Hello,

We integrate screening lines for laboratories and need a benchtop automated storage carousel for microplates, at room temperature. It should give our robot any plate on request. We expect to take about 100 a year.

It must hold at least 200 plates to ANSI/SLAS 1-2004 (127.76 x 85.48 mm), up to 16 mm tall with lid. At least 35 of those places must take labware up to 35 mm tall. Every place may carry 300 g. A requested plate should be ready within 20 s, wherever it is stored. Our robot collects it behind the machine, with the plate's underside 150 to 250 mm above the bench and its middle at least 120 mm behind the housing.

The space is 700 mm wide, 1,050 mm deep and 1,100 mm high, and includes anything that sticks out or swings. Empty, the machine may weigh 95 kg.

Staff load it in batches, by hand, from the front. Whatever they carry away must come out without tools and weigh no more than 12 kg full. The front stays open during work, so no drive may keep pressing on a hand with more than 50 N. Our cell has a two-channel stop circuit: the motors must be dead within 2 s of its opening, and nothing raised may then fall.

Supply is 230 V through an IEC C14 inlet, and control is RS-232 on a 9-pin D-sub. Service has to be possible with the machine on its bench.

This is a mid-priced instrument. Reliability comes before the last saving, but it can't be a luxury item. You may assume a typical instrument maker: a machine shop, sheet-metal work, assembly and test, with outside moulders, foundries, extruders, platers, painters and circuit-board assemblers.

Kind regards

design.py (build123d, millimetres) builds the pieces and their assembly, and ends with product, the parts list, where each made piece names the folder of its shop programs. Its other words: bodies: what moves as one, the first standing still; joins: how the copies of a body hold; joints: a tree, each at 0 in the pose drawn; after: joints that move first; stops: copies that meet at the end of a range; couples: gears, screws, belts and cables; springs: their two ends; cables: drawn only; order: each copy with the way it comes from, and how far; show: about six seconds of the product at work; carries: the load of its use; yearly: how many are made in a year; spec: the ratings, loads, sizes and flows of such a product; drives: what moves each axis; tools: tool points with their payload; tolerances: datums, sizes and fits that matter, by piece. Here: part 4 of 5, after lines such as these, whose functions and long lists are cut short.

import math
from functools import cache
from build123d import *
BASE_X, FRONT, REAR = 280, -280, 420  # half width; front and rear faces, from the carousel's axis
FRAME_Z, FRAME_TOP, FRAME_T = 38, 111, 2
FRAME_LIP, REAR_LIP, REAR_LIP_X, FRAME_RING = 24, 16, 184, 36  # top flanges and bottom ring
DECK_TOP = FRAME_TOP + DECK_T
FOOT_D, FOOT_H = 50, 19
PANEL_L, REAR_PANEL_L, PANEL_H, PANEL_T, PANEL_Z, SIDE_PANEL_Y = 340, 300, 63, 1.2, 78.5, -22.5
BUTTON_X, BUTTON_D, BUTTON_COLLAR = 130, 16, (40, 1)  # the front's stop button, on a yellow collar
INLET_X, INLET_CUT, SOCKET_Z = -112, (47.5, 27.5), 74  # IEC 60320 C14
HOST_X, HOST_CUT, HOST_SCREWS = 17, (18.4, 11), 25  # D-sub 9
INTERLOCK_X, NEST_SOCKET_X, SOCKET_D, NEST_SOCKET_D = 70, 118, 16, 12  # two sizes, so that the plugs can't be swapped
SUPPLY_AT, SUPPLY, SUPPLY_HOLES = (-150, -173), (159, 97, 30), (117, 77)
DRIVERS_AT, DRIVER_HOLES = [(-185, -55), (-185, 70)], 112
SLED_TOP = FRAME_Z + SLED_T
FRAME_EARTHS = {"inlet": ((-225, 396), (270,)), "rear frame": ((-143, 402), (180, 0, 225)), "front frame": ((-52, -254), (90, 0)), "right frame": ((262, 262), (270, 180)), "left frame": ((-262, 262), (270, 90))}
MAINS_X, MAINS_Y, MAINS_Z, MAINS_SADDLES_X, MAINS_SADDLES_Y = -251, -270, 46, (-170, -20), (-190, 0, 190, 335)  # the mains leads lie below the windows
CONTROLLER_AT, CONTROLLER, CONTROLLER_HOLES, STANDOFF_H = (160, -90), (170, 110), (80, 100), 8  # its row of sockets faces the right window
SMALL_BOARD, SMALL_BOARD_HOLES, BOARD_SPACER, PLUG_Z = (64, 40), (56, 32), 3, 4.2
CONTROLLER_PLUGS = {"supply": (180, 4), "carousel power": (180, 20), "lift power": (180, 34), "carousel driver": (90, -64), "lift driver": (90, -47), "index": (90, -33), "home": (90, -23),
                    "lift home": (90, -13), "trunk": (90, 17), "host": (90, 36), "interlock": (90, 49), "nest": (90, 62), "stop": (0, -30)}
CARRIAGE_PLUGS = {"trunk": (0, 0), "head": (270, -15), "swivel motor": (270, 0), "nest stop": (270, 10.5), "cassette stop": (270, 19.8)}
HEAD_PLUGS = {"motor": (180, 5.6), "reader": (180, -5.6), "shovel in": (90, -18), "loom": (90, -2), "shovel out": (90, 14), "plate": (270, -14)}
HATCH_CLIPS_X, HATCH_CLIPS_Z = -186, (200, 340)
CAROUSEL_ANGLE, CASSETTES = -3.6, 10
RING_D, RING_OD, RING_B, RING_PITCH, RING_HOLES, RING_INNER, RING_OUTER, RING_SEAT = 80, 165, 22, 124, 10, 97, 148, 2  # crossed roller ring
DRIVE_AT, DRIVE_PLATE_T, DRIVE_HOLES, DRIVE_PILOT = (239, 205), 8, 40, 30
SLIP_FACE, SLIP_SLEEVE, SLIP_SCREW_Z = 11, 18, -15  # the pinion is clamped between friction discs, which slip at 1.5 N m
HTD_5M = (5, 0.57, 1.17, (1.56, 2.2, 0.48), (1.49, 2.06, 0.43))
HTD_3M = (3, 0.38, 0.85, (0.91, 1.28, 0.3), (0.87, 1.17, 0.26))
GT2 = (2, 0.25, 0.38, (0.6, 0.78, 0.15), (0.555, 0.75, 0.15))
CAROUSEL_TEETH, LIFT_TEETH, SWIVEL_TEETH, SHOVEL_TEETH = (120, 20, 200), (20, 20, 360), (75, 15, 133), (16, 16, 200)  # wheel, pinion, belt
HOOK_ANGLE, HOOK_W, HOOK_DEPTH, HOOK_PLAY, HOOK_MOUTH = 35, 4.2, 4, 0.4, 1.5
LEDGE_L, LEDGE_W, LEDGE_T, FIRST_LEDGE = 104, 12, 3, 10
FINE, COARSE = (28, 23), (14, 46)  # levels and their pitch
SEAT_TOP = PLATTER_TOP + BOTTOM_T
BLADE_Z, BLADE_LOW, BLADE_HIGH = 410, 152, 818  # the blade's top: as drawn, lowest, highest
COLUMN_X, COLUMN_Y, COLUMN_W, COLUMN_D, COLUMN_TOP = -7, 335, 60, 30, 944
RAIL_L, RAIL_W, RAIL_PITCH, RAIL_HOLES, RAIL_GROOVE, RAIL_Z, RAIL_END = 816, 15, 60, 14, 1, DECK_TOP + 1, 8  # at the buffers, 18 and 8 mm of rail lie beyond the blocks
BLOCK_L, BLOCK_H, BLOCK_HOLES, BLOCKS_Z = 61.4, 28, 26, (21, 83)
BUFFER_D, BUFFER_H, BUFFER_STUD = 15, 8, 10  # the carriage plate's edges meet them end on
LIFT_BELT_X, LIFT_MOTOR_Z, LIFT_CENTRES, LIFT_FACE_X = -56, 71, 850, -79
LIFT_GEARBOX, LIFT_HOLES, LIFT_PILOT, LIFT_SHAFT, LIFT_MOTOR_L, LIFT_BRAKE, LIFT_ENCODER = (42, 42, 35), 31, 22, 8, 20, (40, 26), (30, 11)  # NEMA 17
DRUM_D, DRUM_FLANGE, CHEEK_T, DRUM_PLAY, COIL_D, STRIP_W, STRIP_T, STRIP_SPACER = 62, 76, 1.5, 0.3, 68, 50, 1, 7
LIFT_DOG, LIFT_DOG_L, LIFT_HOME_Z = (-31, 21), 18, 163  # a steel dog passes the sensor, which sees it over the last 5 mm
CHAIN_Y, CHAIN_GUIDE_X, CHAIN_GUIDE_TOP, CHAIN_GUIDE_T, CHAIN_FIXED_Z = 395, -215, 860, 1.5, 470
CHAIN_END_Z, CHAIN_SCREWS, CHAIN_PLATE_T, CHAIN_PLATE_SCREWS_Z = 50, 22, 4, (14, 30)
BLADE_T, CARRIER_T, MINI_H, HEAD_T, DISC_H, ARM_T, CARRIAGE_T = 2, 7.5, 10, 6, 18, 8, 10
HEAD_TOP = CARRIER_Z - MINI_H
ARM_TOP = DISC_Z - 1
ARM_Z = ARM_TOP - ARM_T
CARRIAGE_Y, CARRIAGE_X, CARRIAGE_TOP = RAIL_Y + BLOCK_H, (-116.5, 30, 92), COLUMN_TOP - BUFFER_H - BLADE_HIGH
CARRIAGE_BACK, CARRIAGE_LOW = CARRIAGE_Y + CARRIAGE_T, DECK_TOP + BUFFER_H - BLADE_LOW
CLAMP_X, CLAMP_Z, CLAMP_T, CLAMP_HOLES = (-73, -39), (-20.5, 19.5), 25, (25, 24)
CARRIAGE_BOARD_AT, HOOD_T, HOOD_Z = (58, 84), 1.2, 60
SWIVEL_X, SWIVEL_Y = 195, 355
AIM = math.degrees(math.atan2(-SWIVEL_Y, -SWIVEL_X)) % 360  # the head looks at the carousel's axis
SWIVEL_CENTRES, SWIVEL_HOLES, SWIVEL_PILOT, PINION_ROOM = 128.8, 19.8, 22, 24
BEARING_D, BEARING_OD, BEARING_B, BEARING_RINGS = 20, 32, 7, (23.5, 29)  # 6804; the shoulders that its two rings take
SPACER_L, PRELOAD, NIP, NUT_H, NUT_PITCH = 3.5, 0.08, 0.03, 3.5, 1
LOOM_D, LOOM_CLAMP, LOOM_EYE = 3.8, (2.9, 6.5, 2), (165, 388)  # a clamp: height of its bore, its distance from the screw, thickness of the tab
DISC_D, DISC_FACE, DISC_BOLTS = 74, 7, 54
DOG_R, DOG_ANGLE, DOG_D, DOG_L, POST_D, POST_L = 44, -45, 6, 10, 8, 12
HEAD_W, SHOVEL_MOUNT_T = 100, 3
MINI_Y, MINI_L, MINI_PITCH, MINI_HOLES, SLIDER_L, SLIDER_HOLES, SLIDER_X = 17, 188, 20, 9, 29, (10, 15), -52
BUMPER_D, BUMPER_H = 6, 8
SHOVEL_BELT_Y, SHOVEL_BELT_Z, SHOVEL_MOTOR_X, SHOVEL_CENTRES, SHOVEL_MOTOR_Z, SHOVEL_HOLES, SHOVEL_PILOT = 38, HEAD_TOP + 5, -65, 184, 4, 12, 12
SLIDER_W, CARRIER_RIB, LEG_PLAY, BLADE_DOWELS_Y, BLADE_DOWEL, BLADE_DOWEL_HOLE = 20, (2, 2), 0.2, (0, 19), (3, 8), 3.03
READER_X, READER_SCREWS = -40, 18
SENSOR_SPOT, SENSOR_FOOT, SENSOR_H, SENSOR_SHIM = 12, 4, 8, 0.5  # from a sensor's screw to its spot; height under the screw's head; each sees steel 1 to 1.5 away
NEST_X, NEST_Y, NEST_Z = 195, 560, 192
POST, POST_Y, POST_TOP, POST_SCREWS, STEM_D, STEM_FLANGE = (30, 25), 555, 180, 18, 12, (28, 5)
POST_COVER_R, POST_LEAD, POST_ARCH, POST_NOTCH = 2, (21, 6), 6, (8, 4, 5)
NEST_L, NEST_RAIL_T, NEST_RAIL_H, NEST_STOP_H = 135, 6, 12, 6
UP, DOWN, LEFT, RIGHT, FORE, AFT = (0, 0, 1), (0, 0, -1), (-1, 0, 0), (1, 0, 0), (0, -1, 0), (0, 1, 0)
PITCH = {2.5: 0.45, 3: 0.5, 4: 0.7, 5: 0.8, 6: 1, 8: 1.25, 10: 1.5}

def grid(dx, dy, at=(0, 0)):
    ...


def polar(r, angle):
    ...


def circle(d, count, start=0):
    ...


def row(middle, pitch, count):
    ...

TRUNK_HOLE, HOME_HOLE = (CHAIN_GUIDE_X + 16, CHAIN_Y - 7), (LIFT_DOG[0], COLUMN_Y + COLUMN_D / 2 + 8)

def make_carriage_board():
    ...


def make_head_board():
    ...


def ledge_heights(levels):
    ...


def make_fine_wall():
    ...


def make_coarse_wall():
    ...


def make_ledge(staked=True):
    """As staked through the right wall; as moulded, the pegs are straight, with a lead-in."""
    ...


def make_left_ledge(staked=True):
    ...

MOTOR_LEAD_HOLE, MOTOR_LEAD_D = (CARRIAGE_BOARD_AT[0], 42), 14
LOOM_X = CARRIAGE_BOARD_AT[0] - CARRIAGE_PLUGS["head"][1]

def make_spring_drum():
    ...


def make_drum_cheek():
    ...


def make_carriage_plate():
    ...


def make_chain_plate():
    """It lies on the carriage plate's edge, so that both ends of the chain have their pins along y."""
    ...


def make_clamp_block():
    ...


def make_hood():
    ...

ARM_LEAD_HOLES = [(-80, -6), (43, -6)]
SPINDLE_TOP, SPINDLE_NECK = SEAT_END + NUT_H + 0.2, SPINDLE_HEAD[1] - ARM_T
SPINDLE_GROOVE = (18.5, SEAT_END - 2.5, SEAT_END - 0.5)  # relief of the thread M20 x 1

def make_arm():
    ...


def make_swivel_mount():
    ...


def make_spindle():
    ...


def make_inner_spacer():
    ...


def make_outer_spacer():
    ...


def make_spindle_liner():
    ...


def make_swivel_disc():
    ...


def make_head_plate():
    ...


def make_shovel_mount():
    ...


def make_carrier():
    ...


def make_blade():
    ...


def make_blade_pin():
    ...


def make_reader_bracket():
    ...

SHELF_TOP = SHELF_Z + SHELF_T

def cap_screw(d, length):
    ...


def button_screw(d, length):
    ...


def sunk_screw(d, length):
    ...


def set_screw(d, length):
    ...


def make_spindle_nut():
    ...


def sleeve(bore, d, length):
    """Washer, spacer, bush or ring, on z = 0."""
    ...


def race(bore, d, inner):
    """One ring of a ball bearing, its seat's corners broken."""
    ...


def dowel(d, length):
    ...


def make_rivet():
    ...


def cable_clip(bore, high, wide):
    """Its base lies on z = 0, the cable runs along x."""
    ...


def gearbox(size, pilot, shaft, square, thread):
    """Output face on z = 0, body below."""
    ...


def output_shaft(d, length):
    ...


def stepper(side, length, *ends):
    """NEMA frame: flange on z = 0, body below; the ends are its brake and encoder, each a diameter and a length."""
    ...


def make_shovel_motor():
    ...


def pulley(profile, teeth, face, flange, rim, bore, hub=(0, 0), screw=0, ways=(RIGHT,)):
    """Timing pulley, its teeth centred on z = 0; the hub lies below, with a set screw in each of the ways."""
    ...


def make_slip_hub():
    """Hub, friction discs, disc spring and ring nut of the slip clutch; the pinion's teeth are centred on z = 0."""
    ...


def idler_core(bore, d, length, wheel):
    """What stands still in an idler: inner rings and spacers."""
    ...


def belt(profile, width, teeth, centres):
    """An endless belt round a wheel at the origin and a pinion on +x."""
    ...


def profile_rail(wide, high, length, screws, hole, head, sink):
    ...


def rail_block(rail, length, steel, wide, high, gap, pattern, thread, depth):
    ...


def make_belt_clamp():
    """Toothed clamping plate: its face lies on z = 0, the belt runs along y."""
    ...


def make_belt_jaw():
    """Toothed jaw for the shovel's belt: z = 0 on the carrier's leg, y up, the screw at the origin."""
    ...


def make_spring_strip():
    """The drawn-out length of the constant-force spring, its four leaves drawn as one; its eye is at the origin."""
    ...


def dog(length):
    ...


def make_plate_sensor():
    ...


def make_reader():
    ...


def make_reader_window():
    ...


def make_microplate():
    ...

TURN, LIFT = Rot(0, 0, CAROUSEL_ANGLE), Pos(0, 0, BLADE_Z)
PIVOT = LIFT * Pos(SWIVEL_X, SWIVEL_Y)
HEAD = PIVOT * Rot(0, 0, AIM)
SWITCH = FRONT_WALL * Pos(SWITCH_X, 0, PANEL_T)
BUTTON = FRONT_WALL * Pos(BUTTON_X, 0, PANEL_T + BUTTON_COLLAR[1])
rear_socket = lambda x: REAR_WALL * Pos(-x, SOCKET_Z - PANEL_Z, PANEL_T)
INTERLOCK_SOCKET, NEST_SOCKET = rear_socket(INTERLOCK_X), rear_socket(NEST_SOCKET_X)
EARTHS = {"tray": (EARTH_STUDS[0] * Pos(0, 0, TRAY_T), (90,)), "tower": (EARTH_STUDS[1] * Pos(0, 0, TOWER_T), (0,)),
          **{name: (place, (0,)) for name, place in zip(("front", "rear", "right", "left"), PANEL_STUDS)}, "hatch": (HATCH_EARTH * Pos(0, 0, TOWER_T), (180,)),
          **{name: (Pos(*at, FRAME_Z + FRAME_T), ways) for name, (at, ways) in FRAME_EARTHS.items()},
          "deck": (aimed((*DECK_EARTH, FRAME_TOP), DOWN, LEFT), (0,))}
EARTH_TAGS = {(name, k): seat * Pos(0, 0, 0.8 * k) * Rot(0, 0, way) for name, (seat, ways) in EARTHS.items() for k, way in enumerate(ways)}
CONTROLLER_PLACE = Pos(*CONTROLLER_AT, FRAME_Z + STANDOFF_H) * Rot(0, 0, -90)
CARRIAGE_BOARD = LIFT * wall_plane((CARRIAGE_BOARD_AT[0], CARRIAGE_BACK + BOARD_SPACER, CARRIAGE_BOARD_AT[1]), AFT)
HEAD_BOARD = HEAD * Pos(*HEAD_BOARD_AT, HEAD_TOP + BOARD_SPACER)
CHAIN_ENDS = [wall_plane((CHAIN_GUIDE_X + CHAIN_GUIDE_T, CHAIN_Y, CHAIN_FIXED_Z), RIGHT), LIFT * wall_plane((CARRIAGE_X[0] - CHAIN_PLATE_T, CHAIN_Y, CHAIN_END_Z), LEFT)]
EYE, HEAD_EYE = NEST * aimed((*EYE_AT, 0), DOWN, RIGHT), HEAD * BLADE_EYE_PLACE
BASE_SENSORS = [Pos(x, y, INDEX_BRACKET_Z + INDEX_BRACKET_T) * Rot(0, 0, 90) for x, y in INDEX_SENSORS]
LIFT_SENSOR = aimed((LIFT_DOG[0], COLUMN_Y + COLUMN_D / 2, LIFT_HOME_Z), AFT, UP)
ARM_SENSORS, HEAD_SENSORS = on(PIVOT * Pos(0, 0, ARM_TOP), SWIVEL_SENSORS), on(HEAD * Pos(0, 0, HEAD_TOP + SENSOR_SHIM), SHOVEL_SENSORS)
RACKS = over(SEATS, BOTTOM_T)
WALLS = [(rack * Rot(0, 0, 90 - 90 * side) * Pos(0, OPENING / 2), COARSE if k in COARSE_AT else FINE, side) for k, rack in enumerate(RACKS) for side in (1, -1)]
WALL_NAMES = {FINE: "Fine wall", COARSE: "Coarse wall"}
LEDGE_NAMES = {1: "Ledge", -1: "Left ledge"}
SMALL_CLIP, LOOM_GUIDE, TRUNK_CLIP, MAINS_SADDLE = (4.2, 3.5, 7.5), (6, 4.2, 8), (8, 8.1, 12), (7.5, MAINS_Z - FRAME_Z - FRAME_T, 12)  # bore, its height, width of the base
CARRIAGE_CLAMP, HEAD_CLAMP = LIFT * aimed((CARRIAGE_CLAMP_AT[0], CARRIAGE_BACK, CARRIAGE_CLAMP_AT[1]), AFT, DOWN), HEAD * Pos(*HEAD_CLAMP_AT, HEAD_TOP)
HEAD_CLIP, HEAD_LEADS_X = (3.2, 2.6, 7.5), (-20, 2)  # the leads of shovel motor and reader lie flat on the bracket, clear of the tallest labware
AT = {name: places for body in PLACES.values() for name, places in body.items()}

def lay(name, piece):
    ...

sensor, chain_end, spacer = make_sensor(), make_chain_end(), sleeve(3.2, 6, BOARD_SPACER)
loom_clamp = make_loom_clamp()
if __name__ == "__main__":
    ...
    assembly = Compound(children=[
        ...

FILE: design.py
        *lay("Spine screw", sunk_screw(4, 20)),  # Spine screw
        *lay("Fine wall", make_fine_wall()),  # Fine wall
        *lay("Coarse wall", make_coarse_wall()),  # Coarse wall
        *lay("Wall screw", button_screw(3, 8)),  # Wall screw
        *lay("Rivet", make_rivet()),  # Rivet
        *lay("Ledge", make_ledge()),  # Ledge
        *lay("Left ledge", make_left_ledge()),  # Left ledge
        *lay("Carousel shaft", output_shaft(12, 38)),  # Carousel shaft
        *lay("Carousel pinion", pulley(HTD_5M, CAROUSEL_TEETH[1], SLIP_FACE, 36, 1.5, SLIP_SLEEVE)),  # Carousel pinion
        *lay("Slip hub", make_slip_hub()),  # Slip hub
        *lay("Carousel set screw", set_screw(4, 6)),  # Carousel set screw
        *lay("Lift shaft", output_shaft(LIFT_SHAFT, 28)),  # Lift shaft
        *lay("Lift pinion", pulley(HTD_5M, LIFT_TEETH[1], 17, 36, 1.5, LIFT_SHAFT, (20, 8), 4, (RIGHT, AFT))),  # Lift pinion
        *lay("Lift set screw", set_screw(4, 6)),  # Lift set screw
        *lay("Lift idler", pulley(HTD_5M, LIFT_TEETH[0], 17, 36, 1.5, 14.06)),  # Lift idler
        *lay("Spring drum", make_spring_drum()),  # Spring drum
        *lay("Spring coil", sleeve(DRUM_D, COIL_D, STRIP_W)),  # Spring coil
        *lay("Drum cheek", make_drum_cheek()),  # Drum cheek
        *lay("Cheek screw", button_screw(3, 10)),  # Cheek screw
        *lay("Lift block", rail_block((RAIL_W, 15), BLOCK_L, 39.4, 34, BLOCK_H, 4.3, (BLOCK_HOLES, BLOCK_HOLES), 4, 5)),  # Lift block
        *lay("Carriage plate", make_carriage_plate()),  # Carriage plate
        *lay("Block screw", cap_screw(4, 14)),  # Block screw
        *lay("Clamp block", make_clamp_block()),  # Clamp block
        *lay("Clamp screw", cap_screw(4, 45)),  # Clamp screw
        *lay("Belt clamp", make_belt_clamp()),  # Belt clamp
        *lay("Balance spring", make_spring_strip()),  # Balance spring
        *lay("Spring screw", button_screw(4, 16)),  # Spring screw
        *lay("Spring spacer", sleeve(4.3, 12, STRIP_SPACER)),  # Spring spacer
        *lay("Lift dog", dog(LIFT_DOG_L)),  # Lift dog
        *lay("Carriage clip", cable_clip(*TRUNK_CLIP)),  # Carriage clip
        *lay("Arm clip", cable_clip(*LOOM_GUIDE)),  # Arm clip
        *lay("Carriage loom clamp", loom_clamp),  # Carriage loom clamp
        *lay("Carriage loom screw", button_screw(3, 8)),  # Carriage loom screw
        *lay("Chain plate", make_chain_plate()),  # Chain plate
        *lay("Chain plate screw", button_screw(4, 10)),  # Chain plate screw
        *lay("Moving chain end", chain_end),  # Moving chain end
        *lay("Moving chain screw", cap_screw(3, 6)),  # Moving chain screw
        *lay("Carriage board", make_carriage_board()),  # Carriage board
        *lay("Carriage board spacer", spacer),  # Carriage board spacer
        *lay("Carriage board screw", cap_screw(3, 12)),  # Carriage board screw
        *lay("Hood", make_hood()),  # Hood
        *lay("Hood screw", button_screw(3, 8)),  # Hood screw
        *lay("Arm", make_arm()),  # Arm
        *lay("Arm screw", cap_screw(5, 20)),  # Arm screw
        *lay("Arm dowel", dowel(4, 14)),  # Arm dowel
        *lay("Swivel mount", make_swivel_mount()),  # Swivel mount
        *lay("Swivel mount screw", cap_screw(3, 16)),  # Swivel mount screw
        *lay("Swivel gearbox", gearbox((42, 42, 35), SWIVEL_PILOT, 6, SWIVEL_HOLES, 3)),  # Swivel gearbox
        *lay("Swivel motor", stepper(42, 40)),  # Swivel motor
        *lay("Swivel gearbox screw", cap_screw(3, 10)),  # Swivel gearbox screw
        *lay("Swivel belt", belt(HTD_3M, 6, SWIVEL_TEETH, SWIVEL_CENTRES)),  # Swivel belt

        *lay("Spindle", make_spindle()),  # Spindle
        *lay("Spindle liner", make_spindle_liner()),  # Spindle liner
        *lay("Swivel bearing inner ring", race(BEARING_D, 23.8, True)),  # Swivel bearing inner ring
        *lay("Inner spacer", make_inner_spacer()),  # Inner spacer
        *lay("Spindle nut", make_spindle_nut()),  # Spindle nut
        *lay("Stop post", sleeve(4.2, POST_D, POST_L)),  # Stop post
        *lay("Stop post screw", cap_screw(4, 20)),  # Stop post screw
        *lay("Swivel sensor", sensor),  # Swivel sensor
        *lay("Swivel sensor screw", cap_screw(3, 10)),  # Swivel sensor screw
        *lay("Swivel shaft", output_shaft(6, 23)),  # Swivel shaft
        *lay("Swivel pinion", pulley(HTD_3M, SWIVEL_TEETH[1], DISC_FACE, 18, 1, 6, (14, 7), 3)),  # Swivel pinion
        *lay("Swivel set screw", set_screw(3, 4)),  # Swivel set screw
        *lay("Swivel bearing outer ring", race(23.9, BEARING_OD, False)),  # Swivel bearing outer ring
        *lay("Outer spacer", make_outer_spacer()),  # Outer spacer
        *lay("Swivel disc", make_swivel_disc()),  # Swivel disc
        *lay("Head plate", make_head_plate()),  # Head plate
        *lay("Disc screw", sunk_screw(4, 12)),  # Disc screw
        *lay("Dog", dog(DOG_L)),  # Dog
        *lay("Shovel rail", profile_rail(9, 6.5, MINI_L, row(0, MINI_PITCH, MINI_HOLES), 3.5, 6, 3.5)),  # Shovel rail
        *lay("Shovel rail screw", cap_screw(3, 8)),  # Shovel rail screw
        *lay("Shovel bumper", sleeve(3.1, BUMPER_D, BUMPER_H)),  # Shovel bumper
        *lay("Bumper screw", cap_screw(3, 14)),  # Bumper screw
        *lay("Shovel mount", make_shovel_mount()),  # Shovel mount
        *lay("Shovel mount screw", button_screw(3, 12)),  # Shovel mount screw
        *lay("Shovel motor", make_shovel_motor()),  # Shovel motor
        *lay("Shovel motor screw", cap_screw(2.5, 6)),  # Shovel motor screw
        *lay("Shovel idler core", idler_core(3.1, 5, 10, 8.6)),  # Shovel idler core
        *lay("Shovel idler screw", cap_screw(3, 16)),  # Shovel idler screw
        *lay("Shovel belt", belt(GT2, 6, SHOVEL_TEETH, SHOVEL_CENTRES)),  # Shovel belt
        *lay("Head loom clamp", loom_clamp),  # Head loom clamp
        *lay("Head loom screw", button_screw(3, 8)),  # Head loom screw
        *lay("Head clip", cable_clip(*HEAD_CLIP)),  # Head clip
        *lay("Sensor shim", sleeve(3.2, 7, SENSOR_SHIM)),  # Sensor shim
        *lay("Shovel sensor", sensor),  # Shovel sensor
        *lay("Shovel sensor screw", cap_screw(3, 10)),  # Shovel sensor screw
        *lay("Head board", make_head_board()),  # Head board
        *lay("Head board spacer", spacer),  # Head board spacer
        *lay("Head board screw", cap_screw(3, 10)),  # Head board screw
        *lay("Reader bracket", make_reader_bracket()),  # Reader bracket
        *lay("Bracket screw", button_screw(3, 8)),  # Bracket screw
        *lay("Blade sensor", make_plate_sensor()),  # Blade sensor
        *lay("Blade sensor screw", button_screw(3, 8)),  # Blade sensor screw
        *lay("Barcode reader", make_reader()),  # Barcode reader
        *lay("Reader window", make_reader_window()),  # Reader window
        *lay("Reader screw", button_screw(3, 8)),  # Reader screw
        *lay("Shovel shaft", output_shaft(4, 22)),  # Shovel shaft
        *lay("Shovel pinion", pulley(GT2, SHOVEL_TEETH[1], 7, 13, 0.8, 4, (13, 6), 3)),  # Shovel pinion
        *lay("Shovel set screw", set_screw(3, 4)),  # Shovel set screw
        *lay("Shovel idler", pulley(GT2, SHOVEL_TEETH[0], 7, 13, 0.8, 5.06)),  # Shovel idler
        *lay("Shovel block", rail_block((9, 6.5), SLIDER_L, 19, SLIDER_W, MINI_H, 2, SLIDER_HOLES, 3, 3)),  # Shovel block
        *lay("Carrier", make_carrier()),  # Carrier
        *lay("Belt jaw", make_belt_jaw()),  # Belt jaw
        *lay("Jaw screw", cap_screw(3, 8)),  # Jaw screw
        *lay("Blade dowel", dowel(*BLADE_DOWEL)),  # Blade dowel
        *lay("Blade", make_blade()),  # Blade
        *lay("Blade screw", cap_screw(3, 12)),  # Blade screw
        *lay("Blade pin", make_blade_pin()),  # Blade pin
        *lay("Microplate", make_microplate()),  # Microplate
    ])


# ---------------------------------------------------------------- the product
def every(*names):
    return [f"{name}-{k + 1}" for name in names for k in range(len(AT[name]))]


def made(material, finish, **more):
    return {"material": material, "finish": finish, **more}


def bought(name, finish, grams, material, threads=(), **more):
    return {"bought": name, "finish": finish, "grams": grams, "material": material, **({"threads": list(threads)} if threads else {}), **more}


def thread(d, points, z0, z1, male=False, pitch=None):
    return [{"male": male, "d": d, "pitch": pitch or PITCH[d], "from": [x, y, z0], "to": [x, y, z1]} for x, y in points]


def hub_thread(d, bore, hub, z, ways=(RIGHT,)):
    return [{"male": False, "d": d, "pitch": PITCH[d], "from": [x * hub / 2, y * hub / 2, z], "to": [x * bore / 2, y * bore / 2, z]} for x, y, _ in ways]


def axis_of(place, way=UP):
    return [round(v, 6) for v in (place * Pos(*way)).position - place.position]


def point(place, x=0, y=0, z=0):
    return [round(v, 3) for v in (place * Pos(x, y, z)).position]


def put(copies, way=UP, travel=30):
    return {"put": copies if isinstance(copies, list) else [copies], "from": list(way), "travel": travel}


def drive_in(name, travel=30, only=None):
    """Steps that bring the copies in along their own axes, those of one direction together."""
    ways = {}
    for k, (copy, place) in enumerate(zip(every(name), AT[name])):
        if only is None or k in only:
            ways.setdefault(tuple(axis_of(place)), []).append(copy)
    return [put(copies, way, travel) for way, copies in ways.items()]


def group(name, steps, way, travel):
    return [{"group": name, "steps": steps}, put("@" + name, way, travel)]


def via(copy, *moves):
    return {"put": [copy], "path": [list(move) for move in moves]}


def from_inside(name, only=None):
    """What stands on the frame's bottom ring comes in through its opening."""
    inward = lambda v, low, high: 45 if v < low + FRAME_RING + 10 else -45 if v > high - FRAME_RING - 10 else 0
    return [via(copy, (0, 0, 14), (inward(place.position.X, -BASE_X, BASE_X), inward(place.position.Y, FRONT, REAR), 0), (0, 0, -80))
            for k, (copy, place) in enumerate(zip(every(name), AT[name])) if only is None or k in only]


def through_window(name, steps, shift, way):
    """A plate is lifted off its studs, shifted to the window and drawn out."""
    return [{"group": name, "steps": steps}, via("@" + name, (0, 0, 16), *[(shift, 0, 0)] * bool(shift), [200 * v for v in way])]


def earthing(name):
    bring = from_inside if name in FRAME_EARTHS else lambda piece, only: drive_in(piece, 15, only)
    tags = [step for k, (at, _) in enumerate(EARTH_TAGS) if at == name for step in bring("Earth tag", [k])]
    return tags + (bring("Earth screw", [0]) if name == "deck" else bring("Earth nut", [list(EARTHS).index(name)]))


def wound(name):
    """The spring is drawn off its drum; an endless belt is looped over its wheels with the motor slid in"""
    return {"put": every(name), "in_place": "wound"}


def hinge(name, on_body, moves, place, **more):
    return {"name": name, "type": "hinge", "on": on_body, "moves": moves, "at": point(place), "axis": axis_of(place), **more}


def cassette(k):
    """Joins and steps of one cassette: screwed and riveted in a jig, then the ledges are heat staked."""
    levels, pair = WALLS[2 * k][1], WALLS[2 * k:2 * k + 2]
    alike, first = sum(other == levels for _, other, _ in WALLS[:2 * k]), sum(other[0] for _, other, _ in WALLS[:2 * k:2])
    own = lambda name: range(k * len(AT[name]) // CASSETTES, (k + 1) * len(AT[name]) // CASSETTES)
    fit = lambda name, travel: drive_in(name, travel, own(name))
    bottom = f"Cassette bottom-{k + 1}"
    walls = [f"{WALL_NAMES[levels]}-{alike + n}" for n in (1, 2)]
    ledges = [[f"{LEDGE_NAMES[side]}-{first + n + 1}" for n in range(levels[0])] for _, _, side in pair]
    out = [axis_of(wall, AFT) for wall, _, _ in pair]
    joins = [[bottom, "Platter-1", "rests"]] + [[bottom, f"Seat pin-{n + 1}", "press"] for n in own("Seat pin")]
    joins += [[ledge, wall, "stake"] for wall, side in zip(walls, ledges) for ledge in side]
    steps = [put(bottom), *fit("Seat pin", 35), *fit("Cassette spine", 20), *fit("Spine screw", 25), *fit("Cassette top", 20), *fit("Top screw", 15), put(walls[0], out[0], 10), put(walls[1], out[1], 10)]
    steps += fit("Wall screw", 12) + fit("Rivet", 10) + [{"put": side, "path": [[4 * v for v in way], [LEDGE_L * v for v in axis_of(RACKS[k], RIGHT)]]} for side, way in zip(ledges, out[::-1])]
    return joins, [{"group": f"cassette {k + 1}", "steps": steps}, via(f"@cassette {k + 1}", axis_of(RACKS[k], (7.5 * math.tan(math.radians(HOOK_ANGLE)), 0, 7.5)), (0, 0, 25))]


ALUMINIUM, SHEET_ALUMINIUM, STEEL, STAINLESS = "aluminium 6061-T6", "aluminium 5052-H32", "steel DC01", "stainless steel 304"
GREY, WHITE, MIRROR = "#c9cacb paint", "#f2f3f4 paint", "polished stainless steel"
MADE = {
    **{name: made(STEEL, GREY) for name in ("Frame", "Cross member", "Front panel", "Side panel", "Rear panel")},
    "Foot block": made("mild steel S235", GREY), "Deck": made(ALUMINIUM, "#7d7e80 paint"), "Well pan": made("galvanised steel DX51D", "zinc steel"),
    **{name: made(STEEL, WHITE, inside="#38393b paint") for name in ("Tower shell", "Tower cap", "Tower hatch")}, "Edge strip": made(STEEL, WHITE),
    **{name: made(STEEL, "zinc steel") for name in ("Index disc", "Index bracket", "Lift bracket", "Chain plate")},
    **{name: made(ALUMINIUM, "aluminium") for name in (
        "Hub", "Carousel pulley", "Drive plate", "Platter", "Hub plate", "Seat guide", "Cassette bottom", "Cassette spine", "Hanger", "Column", "Stop plate", "Guide foot", "Carriage plate", "Clamp block",
        "Swivel mount", "Head plate", "Shovel mount", "Nest block", "Nest shelf", "Nest post", "Nest stem", "Nest floor", "Nest rail", "Nest guide")},
    "Arm": made(ALUMINIUM, "#3c3d3f anodised aluminium"), "Swivel disc": made(ALUMINIUM, "#3c3d3f anodised aluminium"),
    **{name: made(SHEET_ALUMINIUM, "aluminium") for name in ("Tray", "Supply plate", "Controller plate", "Driver plate", "Chain guide", "Hood", "Post cover")},
    **{name: made(STAINLESS, MIRROR) for name in (*WALL_NAMES.values(), "Cassette top")},
    **{name: made(STAINLESS, "stainless steel") for name in ("Reader bracket", "Drum cheek")},
    "Blade": made("stainless spring steel 301", "stainless steel"), "Carrier": made("mild steel S235", "zinc steel"),
    **{name: made("stainless steel 303", "stainless steel") for name in ("Head axle", "Inner spacer", "Outer spacer", "Blade pin")},
    "Spindle": made("stainless steel 303", "stainless steel", threads=thread(BEARING_D, [(0, 0)], SPINDLE_TOP, SPINDLE_GROOVE[2], True, NUT_PITCH)),
    **{name: made("acetal (POM)", "black plastic", set=True) for name in LEDGE_NAMES.values()}, **{name: made("acetal (POM)", "white plastic") for name in ("Spring drum", "Spindle liner")},
    **{name: made("FR4", "green plastic") for name in ("Controller board", "Carriage board", "Head board")},
}
STANDARD = {
    "BEARING 6804": ["Swivel bearing inner ring", "Swivel bearing outer ring"],
    "CLINCH M3": ["Panel nut"],
    "CLINCH M4": ["Tray nut", "Hatch nut"],
    "ISO2338 3x8": ["Blade dowel"],
    "ISO2338 4x14": ["Arm dowel"],
    "ISO2338 4x30": ["Seat pin"],
    "ISO2338 5x16": ["Hub dowel"],
    "ISO2338 5x20": ["Column dowel"],
    "ISO4017 M4x8": ["Tray screw"],
    "ISO4017 M5x40": ["Tension screw"],
    "ISO4026 M3x4": ["Swivel set screw", "Shovel set screw"],
    "ISO4026 M4x6": ["Carousel set screw", "Lift set screw"],
    "ISO4026 M5x8": ["Stem set screw"],
    "ISO4032 M5": ["Tension nut"],
    "ISO4762 M2.5x6": ["Shovel motor screw"],
    "ISO4762 M3x6": ["Controller screw", "Moving chain screw"],
    "ISO4762 M3x8": ["Shovel rail screw", "Jaw screw", "Lift gearbox screw"],
    "ISO4762 M3x10": ["Lift sensor screw", "Fixed chain screw", "Swivel gearbox screw", "Swivel sensor screw", "Shovel sensor screw", "Head board screw"],
    "ISO4762 M3x12": ["Index sensor screw", "Carriage board screw", "Blade screw"],
    "ISO4762 M3x14": ["Bumper screw"],
    "ISO4762 M3x16": ["Swivel mount screw", "Shovel idler screw"],
    "ISO4762 M4x12": ["Deck screw"],
    "ISO4762 M4x14": ["Block screw"],
    "ISO4762 M4x16": ["Lift rail screw"],
    "ISO4762 M4x20": ["Stop post screw"],
    "ISO4762 M4x45": ["Clamp screw"],
    "ISO4762 M5x10": ["Axle screw"],
    "ISO4762 M5x12": ["Index bracket screw"],
    "ISO4762 M5x16": ["Carousel gearbox screw", "Shelf screw", "Pulley screw", "Lift bracket screw", "Stop plate screw"],
    "ISO4762 M5x20": ["Inner ring screw", "Arm screw"],
    "ISO4762 M5x25": ["Outer ring screw"],
    "ISO4762 M5x35": ["Nest block screw"],
    "ISO4762 M6x30": ["Platter screw"],
    "ISO4762 M6x70": ["Guide foot bolt"],
    "ISO4762 M8x30": ["Column bolt"],
    "ISO7089 M3": ["Sensor shim"],
    "ISO7380 M3x5": ["Supply screw"],
    "ISO7380 M3x6": ["Panel screw", "Post cover screw"],
    "ISO7380 M3x8": ["Hood screw", "Bracket screw", "Reader screw", "Blade sensor screw", "Wall screw", "Carriage loom screw", "Head loom screw"],
    "ISO7380 M3x10": ["Plate sensor screw", "Cheek screw"],
    "ISO7380 M3x12": ["Nest rail screw", "Shovel mount screw"],
    "ISO7380 M3x14": ["Nest guide screw"],
    "ISO7380 M4x6": ["Hatch screw"],
    "ISO7380 M4x8": ["Pan screw", "Earth screw"],
    "ISO7380 M4x10": ["Chain guide screw", "Chain plate screw", "Tower screw"],
    "ISO7380 M4x12": ["Top screw"],
    "ISO7380 M4x16": ["Spring screw"],
    "ISO7380 M5x20": ["Drive plate screw"],
    "ISO10511 M3": ["Driver nut", "Index sensor nut", "Chain nut"],
    "ISO10642 M3x10": ["Floor screw"],
    "ISO10642 M4x12": ["Disc screw"],
    "ISO10642 M4x16": ["Seat screw"],
    "ISO10642 M4x20": ["Spine screw"],
    "ISO10642 M5x16": ["Post screw"],
    "ISO10642 M5x25": ["Hanger screw"],
    "RIVET 3x2.3": ["Rivet"],
    "STANDOFF M3x8": ["Standoff"],
    "STUD M3x10": ["Driver stud"],
    "STUD M4x12": ["Earth stud", "Plate stud", "Hatch stud"],
}
MAIN_BEARING = "bolted crossed roller bearing 80 x 165 x 22, sealed, static 50.9 kN"
CAROUSEL_DRIVE = "NEMA 23 stepper motor 1.0 N m, 2 A, rotor 275 g cm2, with encoder and right-angle gearbox 30:1, backlash 15 arcmin"
SLIP_PINION = "timing pulley HTD 5M, 20 teeth, 9 mm belt, on a friction slip clutch set to 1.5 N m, bore 12"
LIFT_DRIVE = "NEMA 17 stepper motor 0.15 N m, 1 A, with encoder, spring-applied brake 24 V 0.4 N m and planetary gearbox 3:1"
SWIVEL_DRIVE = "NEMA 17 stepper motor 0.42 N m, 1.7 A, with planetary gearbox 5:1"
SHOVEL_DRIVE = "planetary gear motor 22 mm, 24 V, 29:1, 400 rpm, 0.07 N m, with encoder, shaft 22 long on ball bearings"
LIFT_GUIDE, SHOVEL_GUIDE = "profile rail 15, 816 long, with two standard carriages", "miniature profile rail 9, 188 long, with one standard carriage"
LARGE_IDLER, SMALL_IDLER = "ball bearing idler pulley HTD 5M, 20 teeth, bore 10", "ball bearing idler pulley GT2, 16 teeth, bore 3"
SPRING = "laminated constant force spring 30 N, four stainless strips 50 x 0.25 x 1200, coil bore 55"  # 880 MPa; if it breaks, the brake holds the lift
FOOT, MAINS_SWITCH = "levelling foot M10, base 50, 350 kg, with spanner flats and a locking patch", "lit rocker switch, green, 2-pole, 6 A, 230 V"
READER = "fixed barcode reader 5 V, RS-232"
BOUGHT = {
    "Foot pad": bought(FOOT, "#4a4b4d plastic", 22, "pa6"), "Foot stud": bought(FOOT, "stainless steel", 32, "stainless steel", thread(10, [(0, 0)], FOOT_H + 6, 65, True)),
    "Nest nut": bought("weld nut DIN 929 M5", GREY, 2, "mild steel S235", thread(5, [(0, 0)], -0.7, 3.3)),
    "Panel stud": bought("threaded weld stud M4 x 10, without flange", "copper", 1, "mild steel S235", thread(4, [(0, 0)], 0, 10, True)),
    "Jack screw": bought("D-sub jack screw, stud M3 x 6", "nickel", 0.8, "brass", thread(3, [(0, 0)], 0, -6, True)),
    "Trunk bush": bought("snap-in cable bush for a 25 mm hole, bore 22", "black plastic", 2, "pa6"), "Sensor bush": bought("snap-in cable bush for a 12 mm hole, bore 10", "black plastic", 0.6, "pa6"),
    "Grommet": bought("rubber grommet for a 6 mm hole, 6 x 4, 1.5 mm panel", "black rubber", 0.2, "rubber", flexible=True),
    "Mains saddle": bought("self-adhesive cable clip, bore 7.5", "white plastic", 0.5, "pa6"),
    **{name: bought("self-adhesive cable clip, bore 8", "white plastic", 0.5, "pa6") for name in ("Guide clip", "Carriage clip")},
    "Tower clip": bought("self-adhesive cable clip, bore 4.2", "white plastic", 0.2, "pa6"), "Head clip": bought("self-adhesive cable clip, bore 3.2", "white plastic", 0.2, "pa6"),
    "Arm clip": bought("self-adhesive cable clip, bore 6", "white plastic", 0.3, "pa6"),
    **{name: bought("P-clip for M3, gripping 3.5 to 4 mm", "white plastic", 0.3, "pa6") for name in ("Carriage loom clamp", "Head loom clamp")},
    "Power switch": bought(MAINS_SWITCH, "#55575a plastic", 7, "pa66"), "Switch rocker": bought(MAINS_SWITCH, "#12c824 plastic", 2, "pc"),
    "Mains inlet": bought("IEC appliance inlet C14 with fuse T3.15A and line filter, snap-in, 250 V", "black plastic", 60, "pa6"),
    "Host socket": bought("D-sub 9 panel socket with clinch nuts", "zinc steel", 8, "steel", thread(3, grid(HOST_SCREWS, 0), -PANEL_T, -PANEL_T - 3.5)),
    "Round socket": bought("circular panel socket 16 mm, 4 pins, keyed", "nickel", 14, "brass", thread(16, [(0, 0)], 0, -10, True, 1) + thread(16, [(0, 0)], 2, 9, True, 1)),
    "Round plug": bought("circular cable plug 16 mm, 4 pins, keyed, with coupling nut", "nickel", 18, "brass", thread(16, [(0, 0)], 3, 9, pitch=1)),
    **{name: bought("panel nut M16 x 1", "nickel", 3, "brass", thread(16, [(0, 0)], 0, 3, pitch=1)) for name in ("Socket nut", "Button nut")},
    "Stop button": bought("emergency stop button for a 16 mm hole, two break contacts, twist to release", "#c81414 plastic", 20, "pa66", thread(BUTTON_D, [(0, 0)], 0, -10, True, 1)),
    "Button collar": bought("yellow collar for an emergency stop button, 16.2 x 40 x 1", "#f4c400 plastic", 1.2, "pa6"),
    "Nest socket": bought("circular panel socket 12 mm, 3 pins, keyed", "nickel", 8, "brass", thread(12, [(0, 0)], 0, -10, True, 1) + thread(12, [(0, 0)], 2, 9, True, 1)),
    "Nest plug": bought("circular cable plug 12 mm, 3 pins, keyed, with coupling nut", "nickel", 11, "brass", thread(12, [(0, 0)], 3, 9, pitch=1)),
    "Nest socket nut": bought("panel nut M12 x 1", "nickel", 2, "brass", thread(12, [(0, 0)], 0, 3, pitch=1)),
    "Knurled nut": bought("knurled thumb nut DIN 467 M4", "zinc steel", 5, "steel", thread(4, [(0, 0)], 0, 4)),
    "Shoulder screw": bought("shoulder screw DIN 923 M4, shoulder 5.5 x 1.6", "stainless steel", 1.8, "stainless steel", thread(4, [(0, 0)], 0, -6, True)),
    "Earth nut": bought("hexagon nut M4 with captive toothed washer", "zinc steel", 1, "steel", thread(4, [(0, 0)], 0.8, 4)),
    "Power supply": bought("enclosed power supply 100-240 V to 24 V 150 W, 6.5 A", "aluminium", 480, "aluminium", thread(3, grid(*SUPPLY_HOLES), 0, 4.5)),
    "Stepper driver": bought("stepper driver 24 V, 4.2 A, with encoder input, torque limit and brake output", "black paint", 280, "aluminium"),
    "Earth tag": bought("crimp ring terminal M4", "tin", 1, "copper"),
    "Main bearing outer ring": bought(MAIN_BEARING, "ground steel", 1479, "bearing steel"),
    "Main bearing inner ring": bought(MAIN_BEARING, "ground steel", 1121, "bearing steel", thread(5, circle(RING_INNER, RING_HOLES), RING_B, 0)),
    **{name: bought("flat inductive proximity sensor 24 V, NPN, 2.5 mm", "#d9822b plastic", 6, "PBT") for name in ("Index sensor", "Lift sensor", "Swivel sensor", "Shovel sensor")},
    **{name: bought("reflective optical sensor 24 V, NPN", "black plastic", 6, "PBT") for name in ("Plate sensor", "Blade sensor")},
    "Carousel gearbox": bought(CAROUSEL_DRIVE, "aluminium", 620, "aluminium", thread(5, grid(DRIVE_HOLES, DRIVE_HOLES), 0, -11)),
    "Carousel motor": bought(CAROUSEL_DRIVE, "black paint", 680, "steel"), "Carousel shaft": bought(CAROUSEL_DRIVE, "ground steel", 50, "steel"),
    "Lift gearbox": bought(LIFT_DRIVE, "aluminium", 230, "steel", thread(3, grid(LIFT_HOLES, LIFT_HOLES), 0, -7)),
    "Lift motor": bought(LIFT_DRIVE, "black paint", 340, "steel"), "Lift shaft": bought(LIFT_DRIVE, "ground steel", 20, "steel"),
    "Swivel gearbox": bought(SWIVEL_DRIVE, "aluminium", 230, "steel", thread(3, grid(SWIVEL_HOLES, SWIVEL_HOLES), 0, -7)),
    "Swivel motor": bought(SWIVEL_DRIVE, "black paint", 280, "steel"), "Swivel shaft": bought(SWIVEL_DRIVE, "ground steel", 10, "steel"),
    "Shovel motor": bought(SHOVEL_DRIVE, "nickel", 95, "steel", thread(2.5, grid(SHOVEL_HOLES, SHOVEL_HOLES), 0, -4)), "Shovel shaft": bought(SHOVEL_DRIVE, "ground steel", 5, "steel"),
    "Carousel pinion": bought(SLIP_PINION, "aluminium", 18, "aluminium"), "Slip hub": bought(SLIP_PINION, "blackened steel", 85, "steel", hub_thread(4, 12, 24, SLIP_SCREW_Z, (RIGHT, AFT))),
    "Lift pinion": bought("timing pulley HTD 5M, 20 teeth, 15 mm belt, bore 8", "aluminium", 42, "aluminium", hub_thread(4, LIFT_SHAFT, 20, -14, (RIGHT, AFT))),
    "Swivel pinion": bought("timing pulley HTD 3M, 15 teeth, 6 mm belt, bore 6", "aluminium", 6, "aluminium", hub_thread(3, 6, 14, -8)),
    "Shovel pinion": bought("timing pulley GT2, 16 teeth, 6 mm belt, bore 4", "aluminium", 4, "aluminium", hub_thread(3, 4, 13, -7.3)),
    "Lift idler": bought(LARGE_IDLER, "aluminium", 35, "aluminium"), "Lift idler core": bought(LARGE_IDLER, "ground steel", 20, "bearing steel"),
    "Shovel idler": bought(SMALL_IDLER, "aluminium", 2, "aluminium"), "Shovel idler core": bought(SMALL_IDLER, "ground steel", 1, "bearing steel"),
    "Carousel belt": bought("timing belt HTD 5M, 9 wide, 1000 long", "black rubber", 33, "rubber", flexible=True),
    "Lift belt": bought("timing belt HTD 5M, steel cords, 15 wide, 1800 long", "black rubber", 110, "rubber", flexible=True),
    "Swivel belt": bought("timing belt HTD 3M, 6 wide, 399 long", "black rubber", 6, "rubber", flexible=True),
    "Shovel belt": bought("timing belt GT2, 6 wide, 400 long", "black rubber", 3, "rubber", flexible=True),
    "Belt clamp": bought("toothed clamping plate for HTD 5M belt, 15 wide", "aluminium", 25, "aluminium", thread(4, grid(*CLAMP_HOLES), 0, -8)),
    "Belt jaw": bought("toothed clamping plate for GT2 belt, 6 wide", "aluminium", 1, "aluminium"),
    "Lift rail": bought(LIFT_GUIDE, "ground steel", 1180, "bearing steel"), "Lift block": bought(LIFT_GUIDE, "ground steel", 180, "bearing steel", thread(4, grid(BLOCK_HOLES, BLOCK_HOLES), BLOCK_H, BLOCK_H - 5)),
    "Shovel rail": bought(SHOVEL_GUIDE, "ground steel", 71, "bearing steel"), "Shovel block": bought(SHOVEL_GUIDE, "ground steel", 16, "bearing steel", thread(3, grid(*SLIDER_HOLES), MINI_H, MINI_H - 3)),
    "Lift buffer": bought("rubber buffer 15 x 8 M4, one stud 10 mm", "black rubber", 4, "rubber", thread(4, [(0, 0)], 0, -BUFFER_STUD, True)),
    "Spring coil": bought(SPRING, "stainless steel", 242, "stainless spring steel 301"), "Balance spring": bought(SPRING, "stainless steel", 207, "stainless spring steel 301", flexible=True),
    "Spring spacer": bought("aluminium spacer sleeve 4.3 x 12 x 7", "aluminium", 1.9, "aluminium"),
    "Axle washer": bought("large washer ISO 7093 M5", "zinc steel", 1.5, "steel"),
    "Axle circlip": bought("shaft circlip DIN 471 10 x 1", "blackened steel", 0.4, "spring steel", flexible=True),
    "Spindle nut": bought("thin hexagon nut M20 x 1, 24 across flats, 3.5 high", "nickel", 5, "brass", thread(BEARING_D, [(0, 0)], 0, NUT_H, pitch=NUT_PITCH)),
    **{name: bought("end bracket of a drag chain 10 x 15", "black plastic", 5, "pa6") for name in ("Fixed chain end", "Moving chain end")},
    **{name: bought("spacer sleeve 3.2 x 6 x 3", "white plastic", 0.1, "pa6") for name in ("Carriage board spacer", "Head board spacer")},
    "Stop post": bought("glass-filled spacer sleeve 4.2 x 8 x 12", "black plastic", 0.6, "PA6-GF30"), "Shovel bumper": bought("glass-filled spacer sleeve 3.1 x 6 x 8", "black plastic", 0.2, "PA6-GF30"),
    **{name: bought(f"round steel standoff 6 x {length}, stud M3", "zinc steel", grams, "steel", thread(3, [(0, 0)], 0, -5, True)) for name, length, grams in (("Dog", DOG_L, 2.4), ("Lift dog", LIFT_DOG_L, 4.2))},
    "Barcode reader": bought(READER, "#4a4b4d plastic", 45, "ABS", thread(3, grid(0, READER_SCREWS), 0, -6)), "Reader window": bought(READER, "#b01018 plastic", 1, "acrylic"),
    "Microplate": bought("microplate, 96 wells, ANSI/SLAS 1-2004", "white plastic", 45, "PS", prop=True),
}
bearing = lambda k: [f"Swivel bearing {ring} ring-{k}" for ring in ("inner", "outer")]
CASSETTE_PLANS = [cassette(k) for k in range(CASSETTES)]
ALONG, ACROSS = axis_of(HEAD, RIGHT), axis_of(HEAD, AFT)
LIFT_LEAD, SHOVEL_LEAD = LIFT_TEETH[1] * HTD_5M[0], SHOVEL_TEETH[1] * GT2[0]  # mm a turn
INDEXED = (AIM - 180 - CAROUSEL_ANGLE) % (360 / CASSETTES)  # the next cassette meets the shovel's line
AT_LEVEL, AT_NEST = SEAT_TOP + ledge_heights(FINE)[12] - BLADE_Z, NEST_Z + NEST_RAIL_H - BLADE_Z  # the plate just touches
PICK = 2.3  # the heaviest plate droops 0.4 and clears the ledge's nose by 0.7; a plate of 17 mm at the finest pitch keeps 0.7 of headroom


def socket_at(size, way, along):
    """Middle of a socket's mouth on a board's edge."""
    x, y = polar(1, way)
    return (along, round(y) * size[1] / 2) if way % 180 else (round(x) * size[0] / 2, along)


def plug_in(board, size, plugs):
    """Gives the first two corners of the cable that leaves a socket."""
    def corners(name, out, drop=0, inside=0):
        (x, y), (u, v) = socket_at(size, *plugs[name]), polar(1, plugs[name][0])
        return [point(board, x - inside * u, y - inside * v, PLUG_Z), point(board, x + out * u, y + out * v, PLUG_Z - drop)]
    return corners


def lead(place, start, out, z=2):
    """The first two corners of a sensor's own lead."""
    return [point(place, start, 0, z), point(place, start + out, 0, z)]


def cable(d, colour, *legs):
    """Each leg is a body and its corners; every corner is rounded to a little over three diameters."""
    corners = [(body, Vector(*p)) for body, *points in legs for p in points]
    ways = [(b - a).normalized() for (_, a), (_, b) in zip(corners, corners[1:])]
    through = [(*corners[0], ways[0])]
    for (body, p), a, b in zip(corners[1:], ways, ways[1:]):
        reach = 3.1 * d * math.tan(math.radians(a.get_angle(b)) / 2)
        through += [(body, p - a * reach, a), (body, p + b * reach, b)] if reach > 1.5 else [(body, p, (a + b).normalized())]
    through.append((*corners[-1], ways[-1]))
    through = [now for now, after in zip(through, through[1:]) if (now[1] - after[1]).length > 1] + through[-1:]
    return {"d": d, "finish": colour + " rubber", "through": [[body, [round(v, 2) for v in p], [round(v, 3) for v in way]] for body, p, way in through]}


controller, carriage_board, head_board = plug_in(CONTROLLER_PLACE, CONTROLLER, CONTROLLER_PLUGS), plug_in(CARRIAGE_BOARD, SMALL_BOARD, CARRIAGE_PLUGS), plug_in(HEAD_BOARD, SMALL_BOARD, HEAD_PLUGS)
inlet_pin = lambda k, out: [point(rear_socket(INLET_X), 12 * k, 0, z) for z in (-33, -33 - out)]
switch_pin = lambda i, j, out: [point(SWITCH, 5 * i, 4.5 * j, z) for z in (-20, -20 - out)]
supply_pin = lambda k, out: [(SUPPLY_AT[0] + x, SUPPLY_AT[1] + row(0, 9.5, 7)[k], SLED_TOP + 14) for x in (77, 77 + out)]
driver_pin = lambda n, y, out: [(DRIVERS_AT[n][0] + x, DRIVERS_AT[n][1] + y, SLED_TOP + 10) for x in (37.5, 37.5 + out)]
earth_tag = lambda name, out, k=0: lead(EARTH_TAGS[name, k], 15, out, 2.3)
on_head = lambda *corners: [point(HEAD, *p) for p in corners]
on_arm = lambda *corners: [point(PIVOT, *p) for p in corners]
back = lambda corners: corners[::-1]
CHAIN_X, CHAIN_BEND_Z = (CHAIN_GUIDE_X + CHAIN_GUIDE_T + 9, CARRIAGE_X[0] - CHAIN_PLATE_T - 9), 693
CHAIN_LOOP = [["base", [CHAIN_X[0], CHAIN_Y, CHAIN_FIXED_Z + 12], UP], ["base", [CHAIN_X[0], CHAIN_Y, CHAIN_BEND_Z], UP],
              ["base", [sum(CHAIN_X) / 2, CHAIN_Y, CHAIN_BEND_Z + (CHAIN_X[1] - CHAIN_X[0]) / 2], RIGHT], ["base", [CHAIN_X[1], CHAIN_Y, CHAIN_BEND_Z], DOWN], ["carriage", point(CHAIN_ENDS[1], 0, 12, 9), DOWN]]
TRUNK_BELOW = cable(6, "grey", ("base", *controller("trunk", 35), (250, 60, 54), (-10, 150, 50), (-10, 368, 44), (-160, 368, 44), (CHAIN_X[0], 385, 44), (CHAIN_X[0], 385, 150), (CHAIN_X[0], CHAIN_Y, 185),
                                (CHAIN_X[0], CHAIN_Y, CHAIN_FIXED_Z - 12)))
TRUNK_ABOVE = cable(6, "grey", ("carriage", point(CHAIN_ENDS[1], 0, -12, 9), point(CHAIN_ENDS[1], 0, -62, 9), point(CHAIN_ENDS[1], 0, -62, -59.5), *back(carriage_board("trunk", 86))))
HEAD_LEADS_Y = HEAD_CLIP[1] - HEAD_W / 2
UNDER_ARM, BOARD_EDGE = ARM_Z - LOOM_GUIDE[1], CARRIAGE_BOARD_AT[1] - SMALL_BOARD[1] / 2

mains = lambda k: [(MAINS_X + 2 * k, y, z) for y, z in ((375 - 3 * k, SOCKET_Z), (350, MAINS_Z), (-230, MAINS_Z))] + [(x, MAINS_Y + 2 * k, MAINS_Z) for x in (-220, 30 + 2 * k)]
lift_lead = lambda back, r, out: [(LIFT_FACE_X - LIFT_GEARBOX[2] - back, COLUMN_Y - y, LIFT_MOTOR_Z) for y in (r, out)]
in_clamp = lambda place, *xs: [point(place, x, LOOM_CLAMP[1], LOOM_CLAMP[0]) for x in xs]
drive_lead = lambda y, z: [(DRIVE_AT[0], y, FRAME_TOP + z), (DRIVE_AT[0], y, 60)]
EARTH = "#7fb000"

# Supply rails
#   230 V, 1.7 A: fused inlet, both poles through the front switch, to the supply.
#   Earth: the inlet's lead alone on one stud of the frame; from four more studs to the supply, the tray, the deck, all four panels, the tower and its hatch.
#   24 V, 6.5 A: supply to the controller's plug-in fuse; a self-resetting fuse of 0.75 A feeds the sensors, the 5 V converter and the interlock.
#   24 V motor rail, 4 A: through two force-guided relays in series and a soft start. Each relay hangs on its own loop, through one contact of the front's stop button and the interlock socket, which the cell's stop circuit or the bridging plug closes.
#     When a loop opens, the processor brakes all axes; a capacitor holds the relay for about a second, then the rail is cut and the lift's brake closes. Only a reset from the host arms it again.
#   5 V, 0.5 A: converter on the controller; it feeds the processor, the RS-232 line driver, the shovel's encoder and the barcode reader.
# Motors and sensors
#   Carousel motor, 2 A, and its encoder: stepper driver 1, each by its own lead. Lift motor, 1 A, its encoder and its brake, 0.2 A: stepper driver 2, each by its own lead.
#   Swivel motor, set to 0.4 A: A4988 on the controller; trunk, carriage board, its lead. Shovel motor, limited to 0.36 A: DRV8871 on the controller; trunk, head loom, head board, its lead with the encoder's cores.
#   Index, home, lift home and nest sensors: controller inputs, each behind a diode. Swivel sensors: carriage board, trunk. Shovel sensors, blade sensor and reader: head board, loom, trunk.
CABLES = [
    cable(2.4, "brown", ("base", *inlet_pin(1, 10), *mains(-1), (52, -250, SOCKET_Z), *back(switch_pin(-1, -1, 11)))),  # live to the switch
    cable(2.4, "blue", ("base", *inlet_pin(-1, 16), *mains(1), (56, -246, SOCKET_Z), *back(switch_pin(1, -1, 15)))),  # neutral to the switch
    cable(2.4, "brown", ("base", *switch_pin(-1, 1, 20), (-48, -241, 70), *back(supply_pin(0, 25)))),  # live to the supply
    cable(2.4, "blue", ("base", *switch_pin(1, 1, 25), (-42, -236, 74), *back(supply_pin(1, 31)))),  # neutral to the supply

    cable(2.4, EARTH, ("base", *inlet_pin(0, 13), (-135, 375, 62), (-225, 370, 62), *back(earth_tag("inlet", 11)))),  # earth from the inlet
    cable(2.4, EARTH, ("base", *earth_tag("tower", 18), (-120, REAR - 3.5, DECK_TOP + 5), (-150, REAR - 3.5, 145), (-201, 392, 145), (-201, 392, 62), *back(earth_tag("rear frame", 25)))),  # earth to the tower
    cable(2.4, EARTH, ("base", *earth_tag("hatch", 45), *[(HATCH_CLIPS_X, REAR - SMALL_CLIP[1], z) for z in (510, HATCH_CLIPS_Z[1] + 15, HATCH_CLIPS_Z[0] - 20)], (-194, 386, 150), (-194, 386, 75), (-180, 378, 58),
                       *back(earth_tag("rear frame", 12, 2)))),  # earth to the hatch, clipped outside the lift's lane, with a loop to take it off
    cable(2.4, EARTH, ("base", *supply_pin(2, 130), (57, -218, 43), (-52, -218, 43), *back(earth_tag("front frame", 12)))),  # earth to the supply, long enough to wire it outside
    cable(2.4, EARTH, ("base", *earth_tag("front", 30), (-5, -254, 62), *back(earth_tag("front frame", 15, 1)))),  # earth to the front panel
    cable(2.4, EARTH, ("base", *earth_tag("rear", 15), (-70, 402, 52), *back(earth_tag("rear frame", 20, 1)))),  # earth to the rear panel
    cable(2.4, EARTH, ("base", *earth_tag("tray", 30), *back(earth_tag("right frame", 20, 1)))),  # earth to the tray
    cable(2.4, EARTH, ("base", *earth_tag("left frame", 10, 1), (-256, 287, 80), *back(earth_tag("deck", 16)))),  # earth to the deck
    *[cable(2.4, EARTH, ("base", *earth_tag(name, 17), (side * 264, 125, 70), *back(earth_tag(name + " frame", 70)))) for name, side in (("right", 1), ("left", -1))],  # and to the side panels
    cable(2.4, "black", ("base", *supply_pin(4, 40), (92, -100, 44), (92, 18, 44), *[(x - 2, y, z) for x, y, z in back(controller("supply", 23, inside=6))])),  # 0 V
    cable(2.4, "red", ("base", *supply_pin(5, 40), (88, -96, 44), (88, 22, 44), *[(x + 2, y, z) for x, y, z in back(controller("supply", 27, inside=6))])),  # 24 V
    cable(4.5, "black", ("base", *controller("carousel power", 33, inside=6), (70, 28, 44), (20, -90, 44), *back(driver_pin(0, -35, 60)))),
    cable(4.5, "black", ("base", *controller("lift power", 40, inside=6), (70, 35, 44), *back(driver_pin(1, -35, 70)))),
    cable(4, "grey", ("base", *controller("carousel driver", 15), (230, 10, 58), (60, 10, 58), (10, -70, 52), *back(driver_pin(0, -15, 80)))),
    cable(4, "grey", ("base", *controller("lift driver", 20), (235, 42, 56), (20, 55, 52), *back(driver_pin(1, -15, 80)))),
    cable(5, "black", ("base", *drive_lead(275, 0.2), (20, 150, 60), (-34, 20, 56), *back(driver_pin(0, 10, 95)))),  # carousel motor
    cable(4, "grey", ("base", *drive_lead(287, 13.2), (16, 160, 60), (-42, 22, 56), *back(driver_pin(0, 25, 85)))),  # its encoder
    cable(5, "black", ("base", *lift_lead(LIFT_MOTOR_L - 4, 21, 55), (-105, 240, 60), *back(driver_pin(1, 10, 45)))),  # lift motor
    cable(3, "black", ("base", *lift_lead(LIFT_MOTOR_L + LIFT_BRAKE[1] / 2, LIFT_BRAKE[0] / 2, 62), (-114, 228, 58), *back(driver_pin(1, 25, 34)))),  # its brake
    cable(4, "grey", ("base", *lift_lead(LIFT_MOTOR_L + LIFT_BRAKE[1] + LIFT_ENCODER[1] / 2, LIFT_ENCODER[0] / 2, 70), (-124, 214, 56), *back(driver_pin(1, 38, 24)))),  # its encoder
    cable(2, "black", ("base", *lead(BASE_SENSORS[0], -7, -30), (40, -49, 63), (80, 16, 63), (239, 16, 63), *back(controller("index", 24)))),
    cable(2, "black", ("base", *lead(BASE_SENSORS[1], -7, -22), (38, -41, 63), (78, 20, 63), (242, 20, 63), *back(controller("home", 27)))),
    cable(2, "black", ("base", *lead(LIFT_SENSOR, -7, -12), (*HOME_HOLE, DECK_TOP + 8), (*HOME_HOLE, 102), (COLUMN_X, 352, 102), (COLUMN_X, 290, 102), (COLUMN_X, 220, 62), (60, 48, 62), (245, 48, 62), *back(controller("lift home", 30)))),
    cable(4, "grey", ("base", *controller("host", 41), (256, 72, 52), (HOST_X, 170, 44), (HOST_X, 300, 44), (HOST_X, 385, SOCKET_Z), point(rear_socket(HOST_X), 0, 0, -9))),
    cable(3.5, "grey", ("base", *controller("interlock", 45), (260, 80, 52), (INTERLOCK_X, 160, 44), (INTERLOCK_X, 300, 44), (INTERLOCK_X, 385, SOCKET_Z), point(INTERLOCK_SOCKET, 0, 0, -10))),
    cable(3.5, "grey", ("base", *controller("stop", 20), (165, -215, 60), point(BUTTON, 0, 0, -44), point(BUTTON, 0, 0, -24))),  # stop button, with a loop to take the panel off
    cable(3.5, "grey", ("base", *controller("nest", 49), (264, 87, 52), (NEST_SOCKET_X, 150, 44), (NEST_SOCKET_X, 300, 44), (NEST_SOCKET_X, 385, SOCKET_Z), point(NEST_SOCKET, 0, 0, -10))),
    cable(2.5, "black", ("base", *lead(EYE, 13, 22, 2.5), *[(NEST_X + POST_LEAD[0], y, z) for y, z in ((POST_Y + 3, NEST_Z - 3), (POST_Y + 3, SHELF_TOP + POST_LEAD[1]), (530, SHELF_TOP + POST_LEAD[1]), (505, SHELF_TOP + 2))],
                         (NEST_X - 50, 490, SHELF_TOP + 2),
                         point(NEST_SOCKET, 0, 0, 60), point(NEST_SOCKET, 0, 0, 34))),  # nest sensor, down inside the post's cover
    TRUNK_BELOW | {"through": TRUNK_BELOW["through"] + CHAIN_LOOP + TRUNK_ABOVE["through"]},  # trunk, 18 cores
    {"d": 14, "finish": "black plastic", "through": CHAIN_LOOP},
    cable(3, "black", ("carriage", *carriage_board("swivel motor", 20), point(LIFT, MOTOR_LEAD_HOLE[0], SWIVEL_Y + 21, MOTOR_LEAD_HOLE[1] + 2))),
    cable(2, "black", ("carriage", *lead(ARM_SENSORS[0], -7, -7), *on_arm((*ARM_LEAD_HOLES[0], ARM_TOP + 2), (*ARM_LEAD_HOLES[0], UNDER_ARM - 3), (-150, 4, UNDER_ARM - 3)), *back(carriage_board("cassette stop", BOARD_EDGE - UNDER_ARM + 3)))),
    cable(2, "black", ("carriage", *lead(ARM_SENSORS[1], -7, -7), *on_arm((*ARM_LEAD_HOLES[1], ARM_TOP + 2), (*ARM_LEAD_HOLES[1], UNDER_ARM + 1), (0, -16, UNDER_ARM + 2), (-90, -16, UNDER_ARM + 1), (-140, 8, UNDER_ARM - 5)),
                       *back(carriage_board("nest stop", BOARD_EDGE - UNDER_ARM + 5)))),
    # The loom: loose cores in a braid, untwisted at mid-swing. Between its two clamps 340 mm are free to twist, in a slack loop under the arm and through the lined spindle
    cable(LOOM_D, "grey", ("carriage", *carriage_board("head", 8), *in_clamp(CARRIAGE_CLAMP, -10, 10), *[point(LIFT, x, y, UNDER_ARM) for x, y in ((LOOM_X, CARRIAGE_BACK + 6), (LOOM_EYE[0] - 30, LOOM_EYE[1]))],
                           *on_arm((20, LOOM_EYE[1] - SWIVEL_Y, UNDER_ARM), (29, 7, UNDER_ARM), (0, 0, UNDER_ARM))),
          ("head", *on_head((0, 0, HEAD_TOP + 5.5)), *in_clamp(HEAD_CLAMP, -10, 10), *back(head_board("loom", 12.5, BOARD_SPACER + PLUG_Z - LOOM_CLAMP[0])))),
    cable(2, "black", ("head", *lead(HEAD_SENSORS[0], -7, -12), *on_head((-14, -8, HEAD_TOP + 3), (25, -8, HEAD_TOP + 5.5)), *back(head_board("shovel in", 7, 1)))),
    cable(2, "black", ("head", point(HEAD_SENSORS[1], -7, 0, 2), *back(head_board("shovel out", 9, 4)))),
    cable(3, "black", ("head", *on_head((SHOVEL_MOTOR_X, SHOVEL_BELT_Y - 11, SHOVEL_MOTOR_Z + 61), (SHOVEL_MOTOR_X, 5, 65), *[(HEAD_LEADS_X[0], HEAD_LEADS_Y, z) for z in (65, HEAD_TOP + 2)]), *back(head_board("motor", 14)))),
    cable(3, "black", ("head", *on_head((READER_X, -15, 100), (READER_X, HEAD_LEADS_Y, 100), *[(HEAD_LEADS_X[1], HEAD_LEADS_Y, z) for z in (100, HEAD_TOP + 5)]), *back(head_board("reader", 12)))),
    cable(2.5, "black", ("head", *lead(HEAD_EYE, 13, 14, 2.5), *on_head((42, -61, HEAD_TOP + 8)), *back(head_board("plate", 12)))),  # blade sensor
]

# Two dowels, or a spigot and a dowel, go in at once: their axes are held within zones of these diameters, so that the pieces interchange
BLOCK_ZONE, SPIGOT_ZONE, PLATE_ZONE = 0.02, 0.03, 0.04
located = lambda zone, points, *heights: [{"at": [x, y, z], "position": zone} for x, y in points for z in heights]
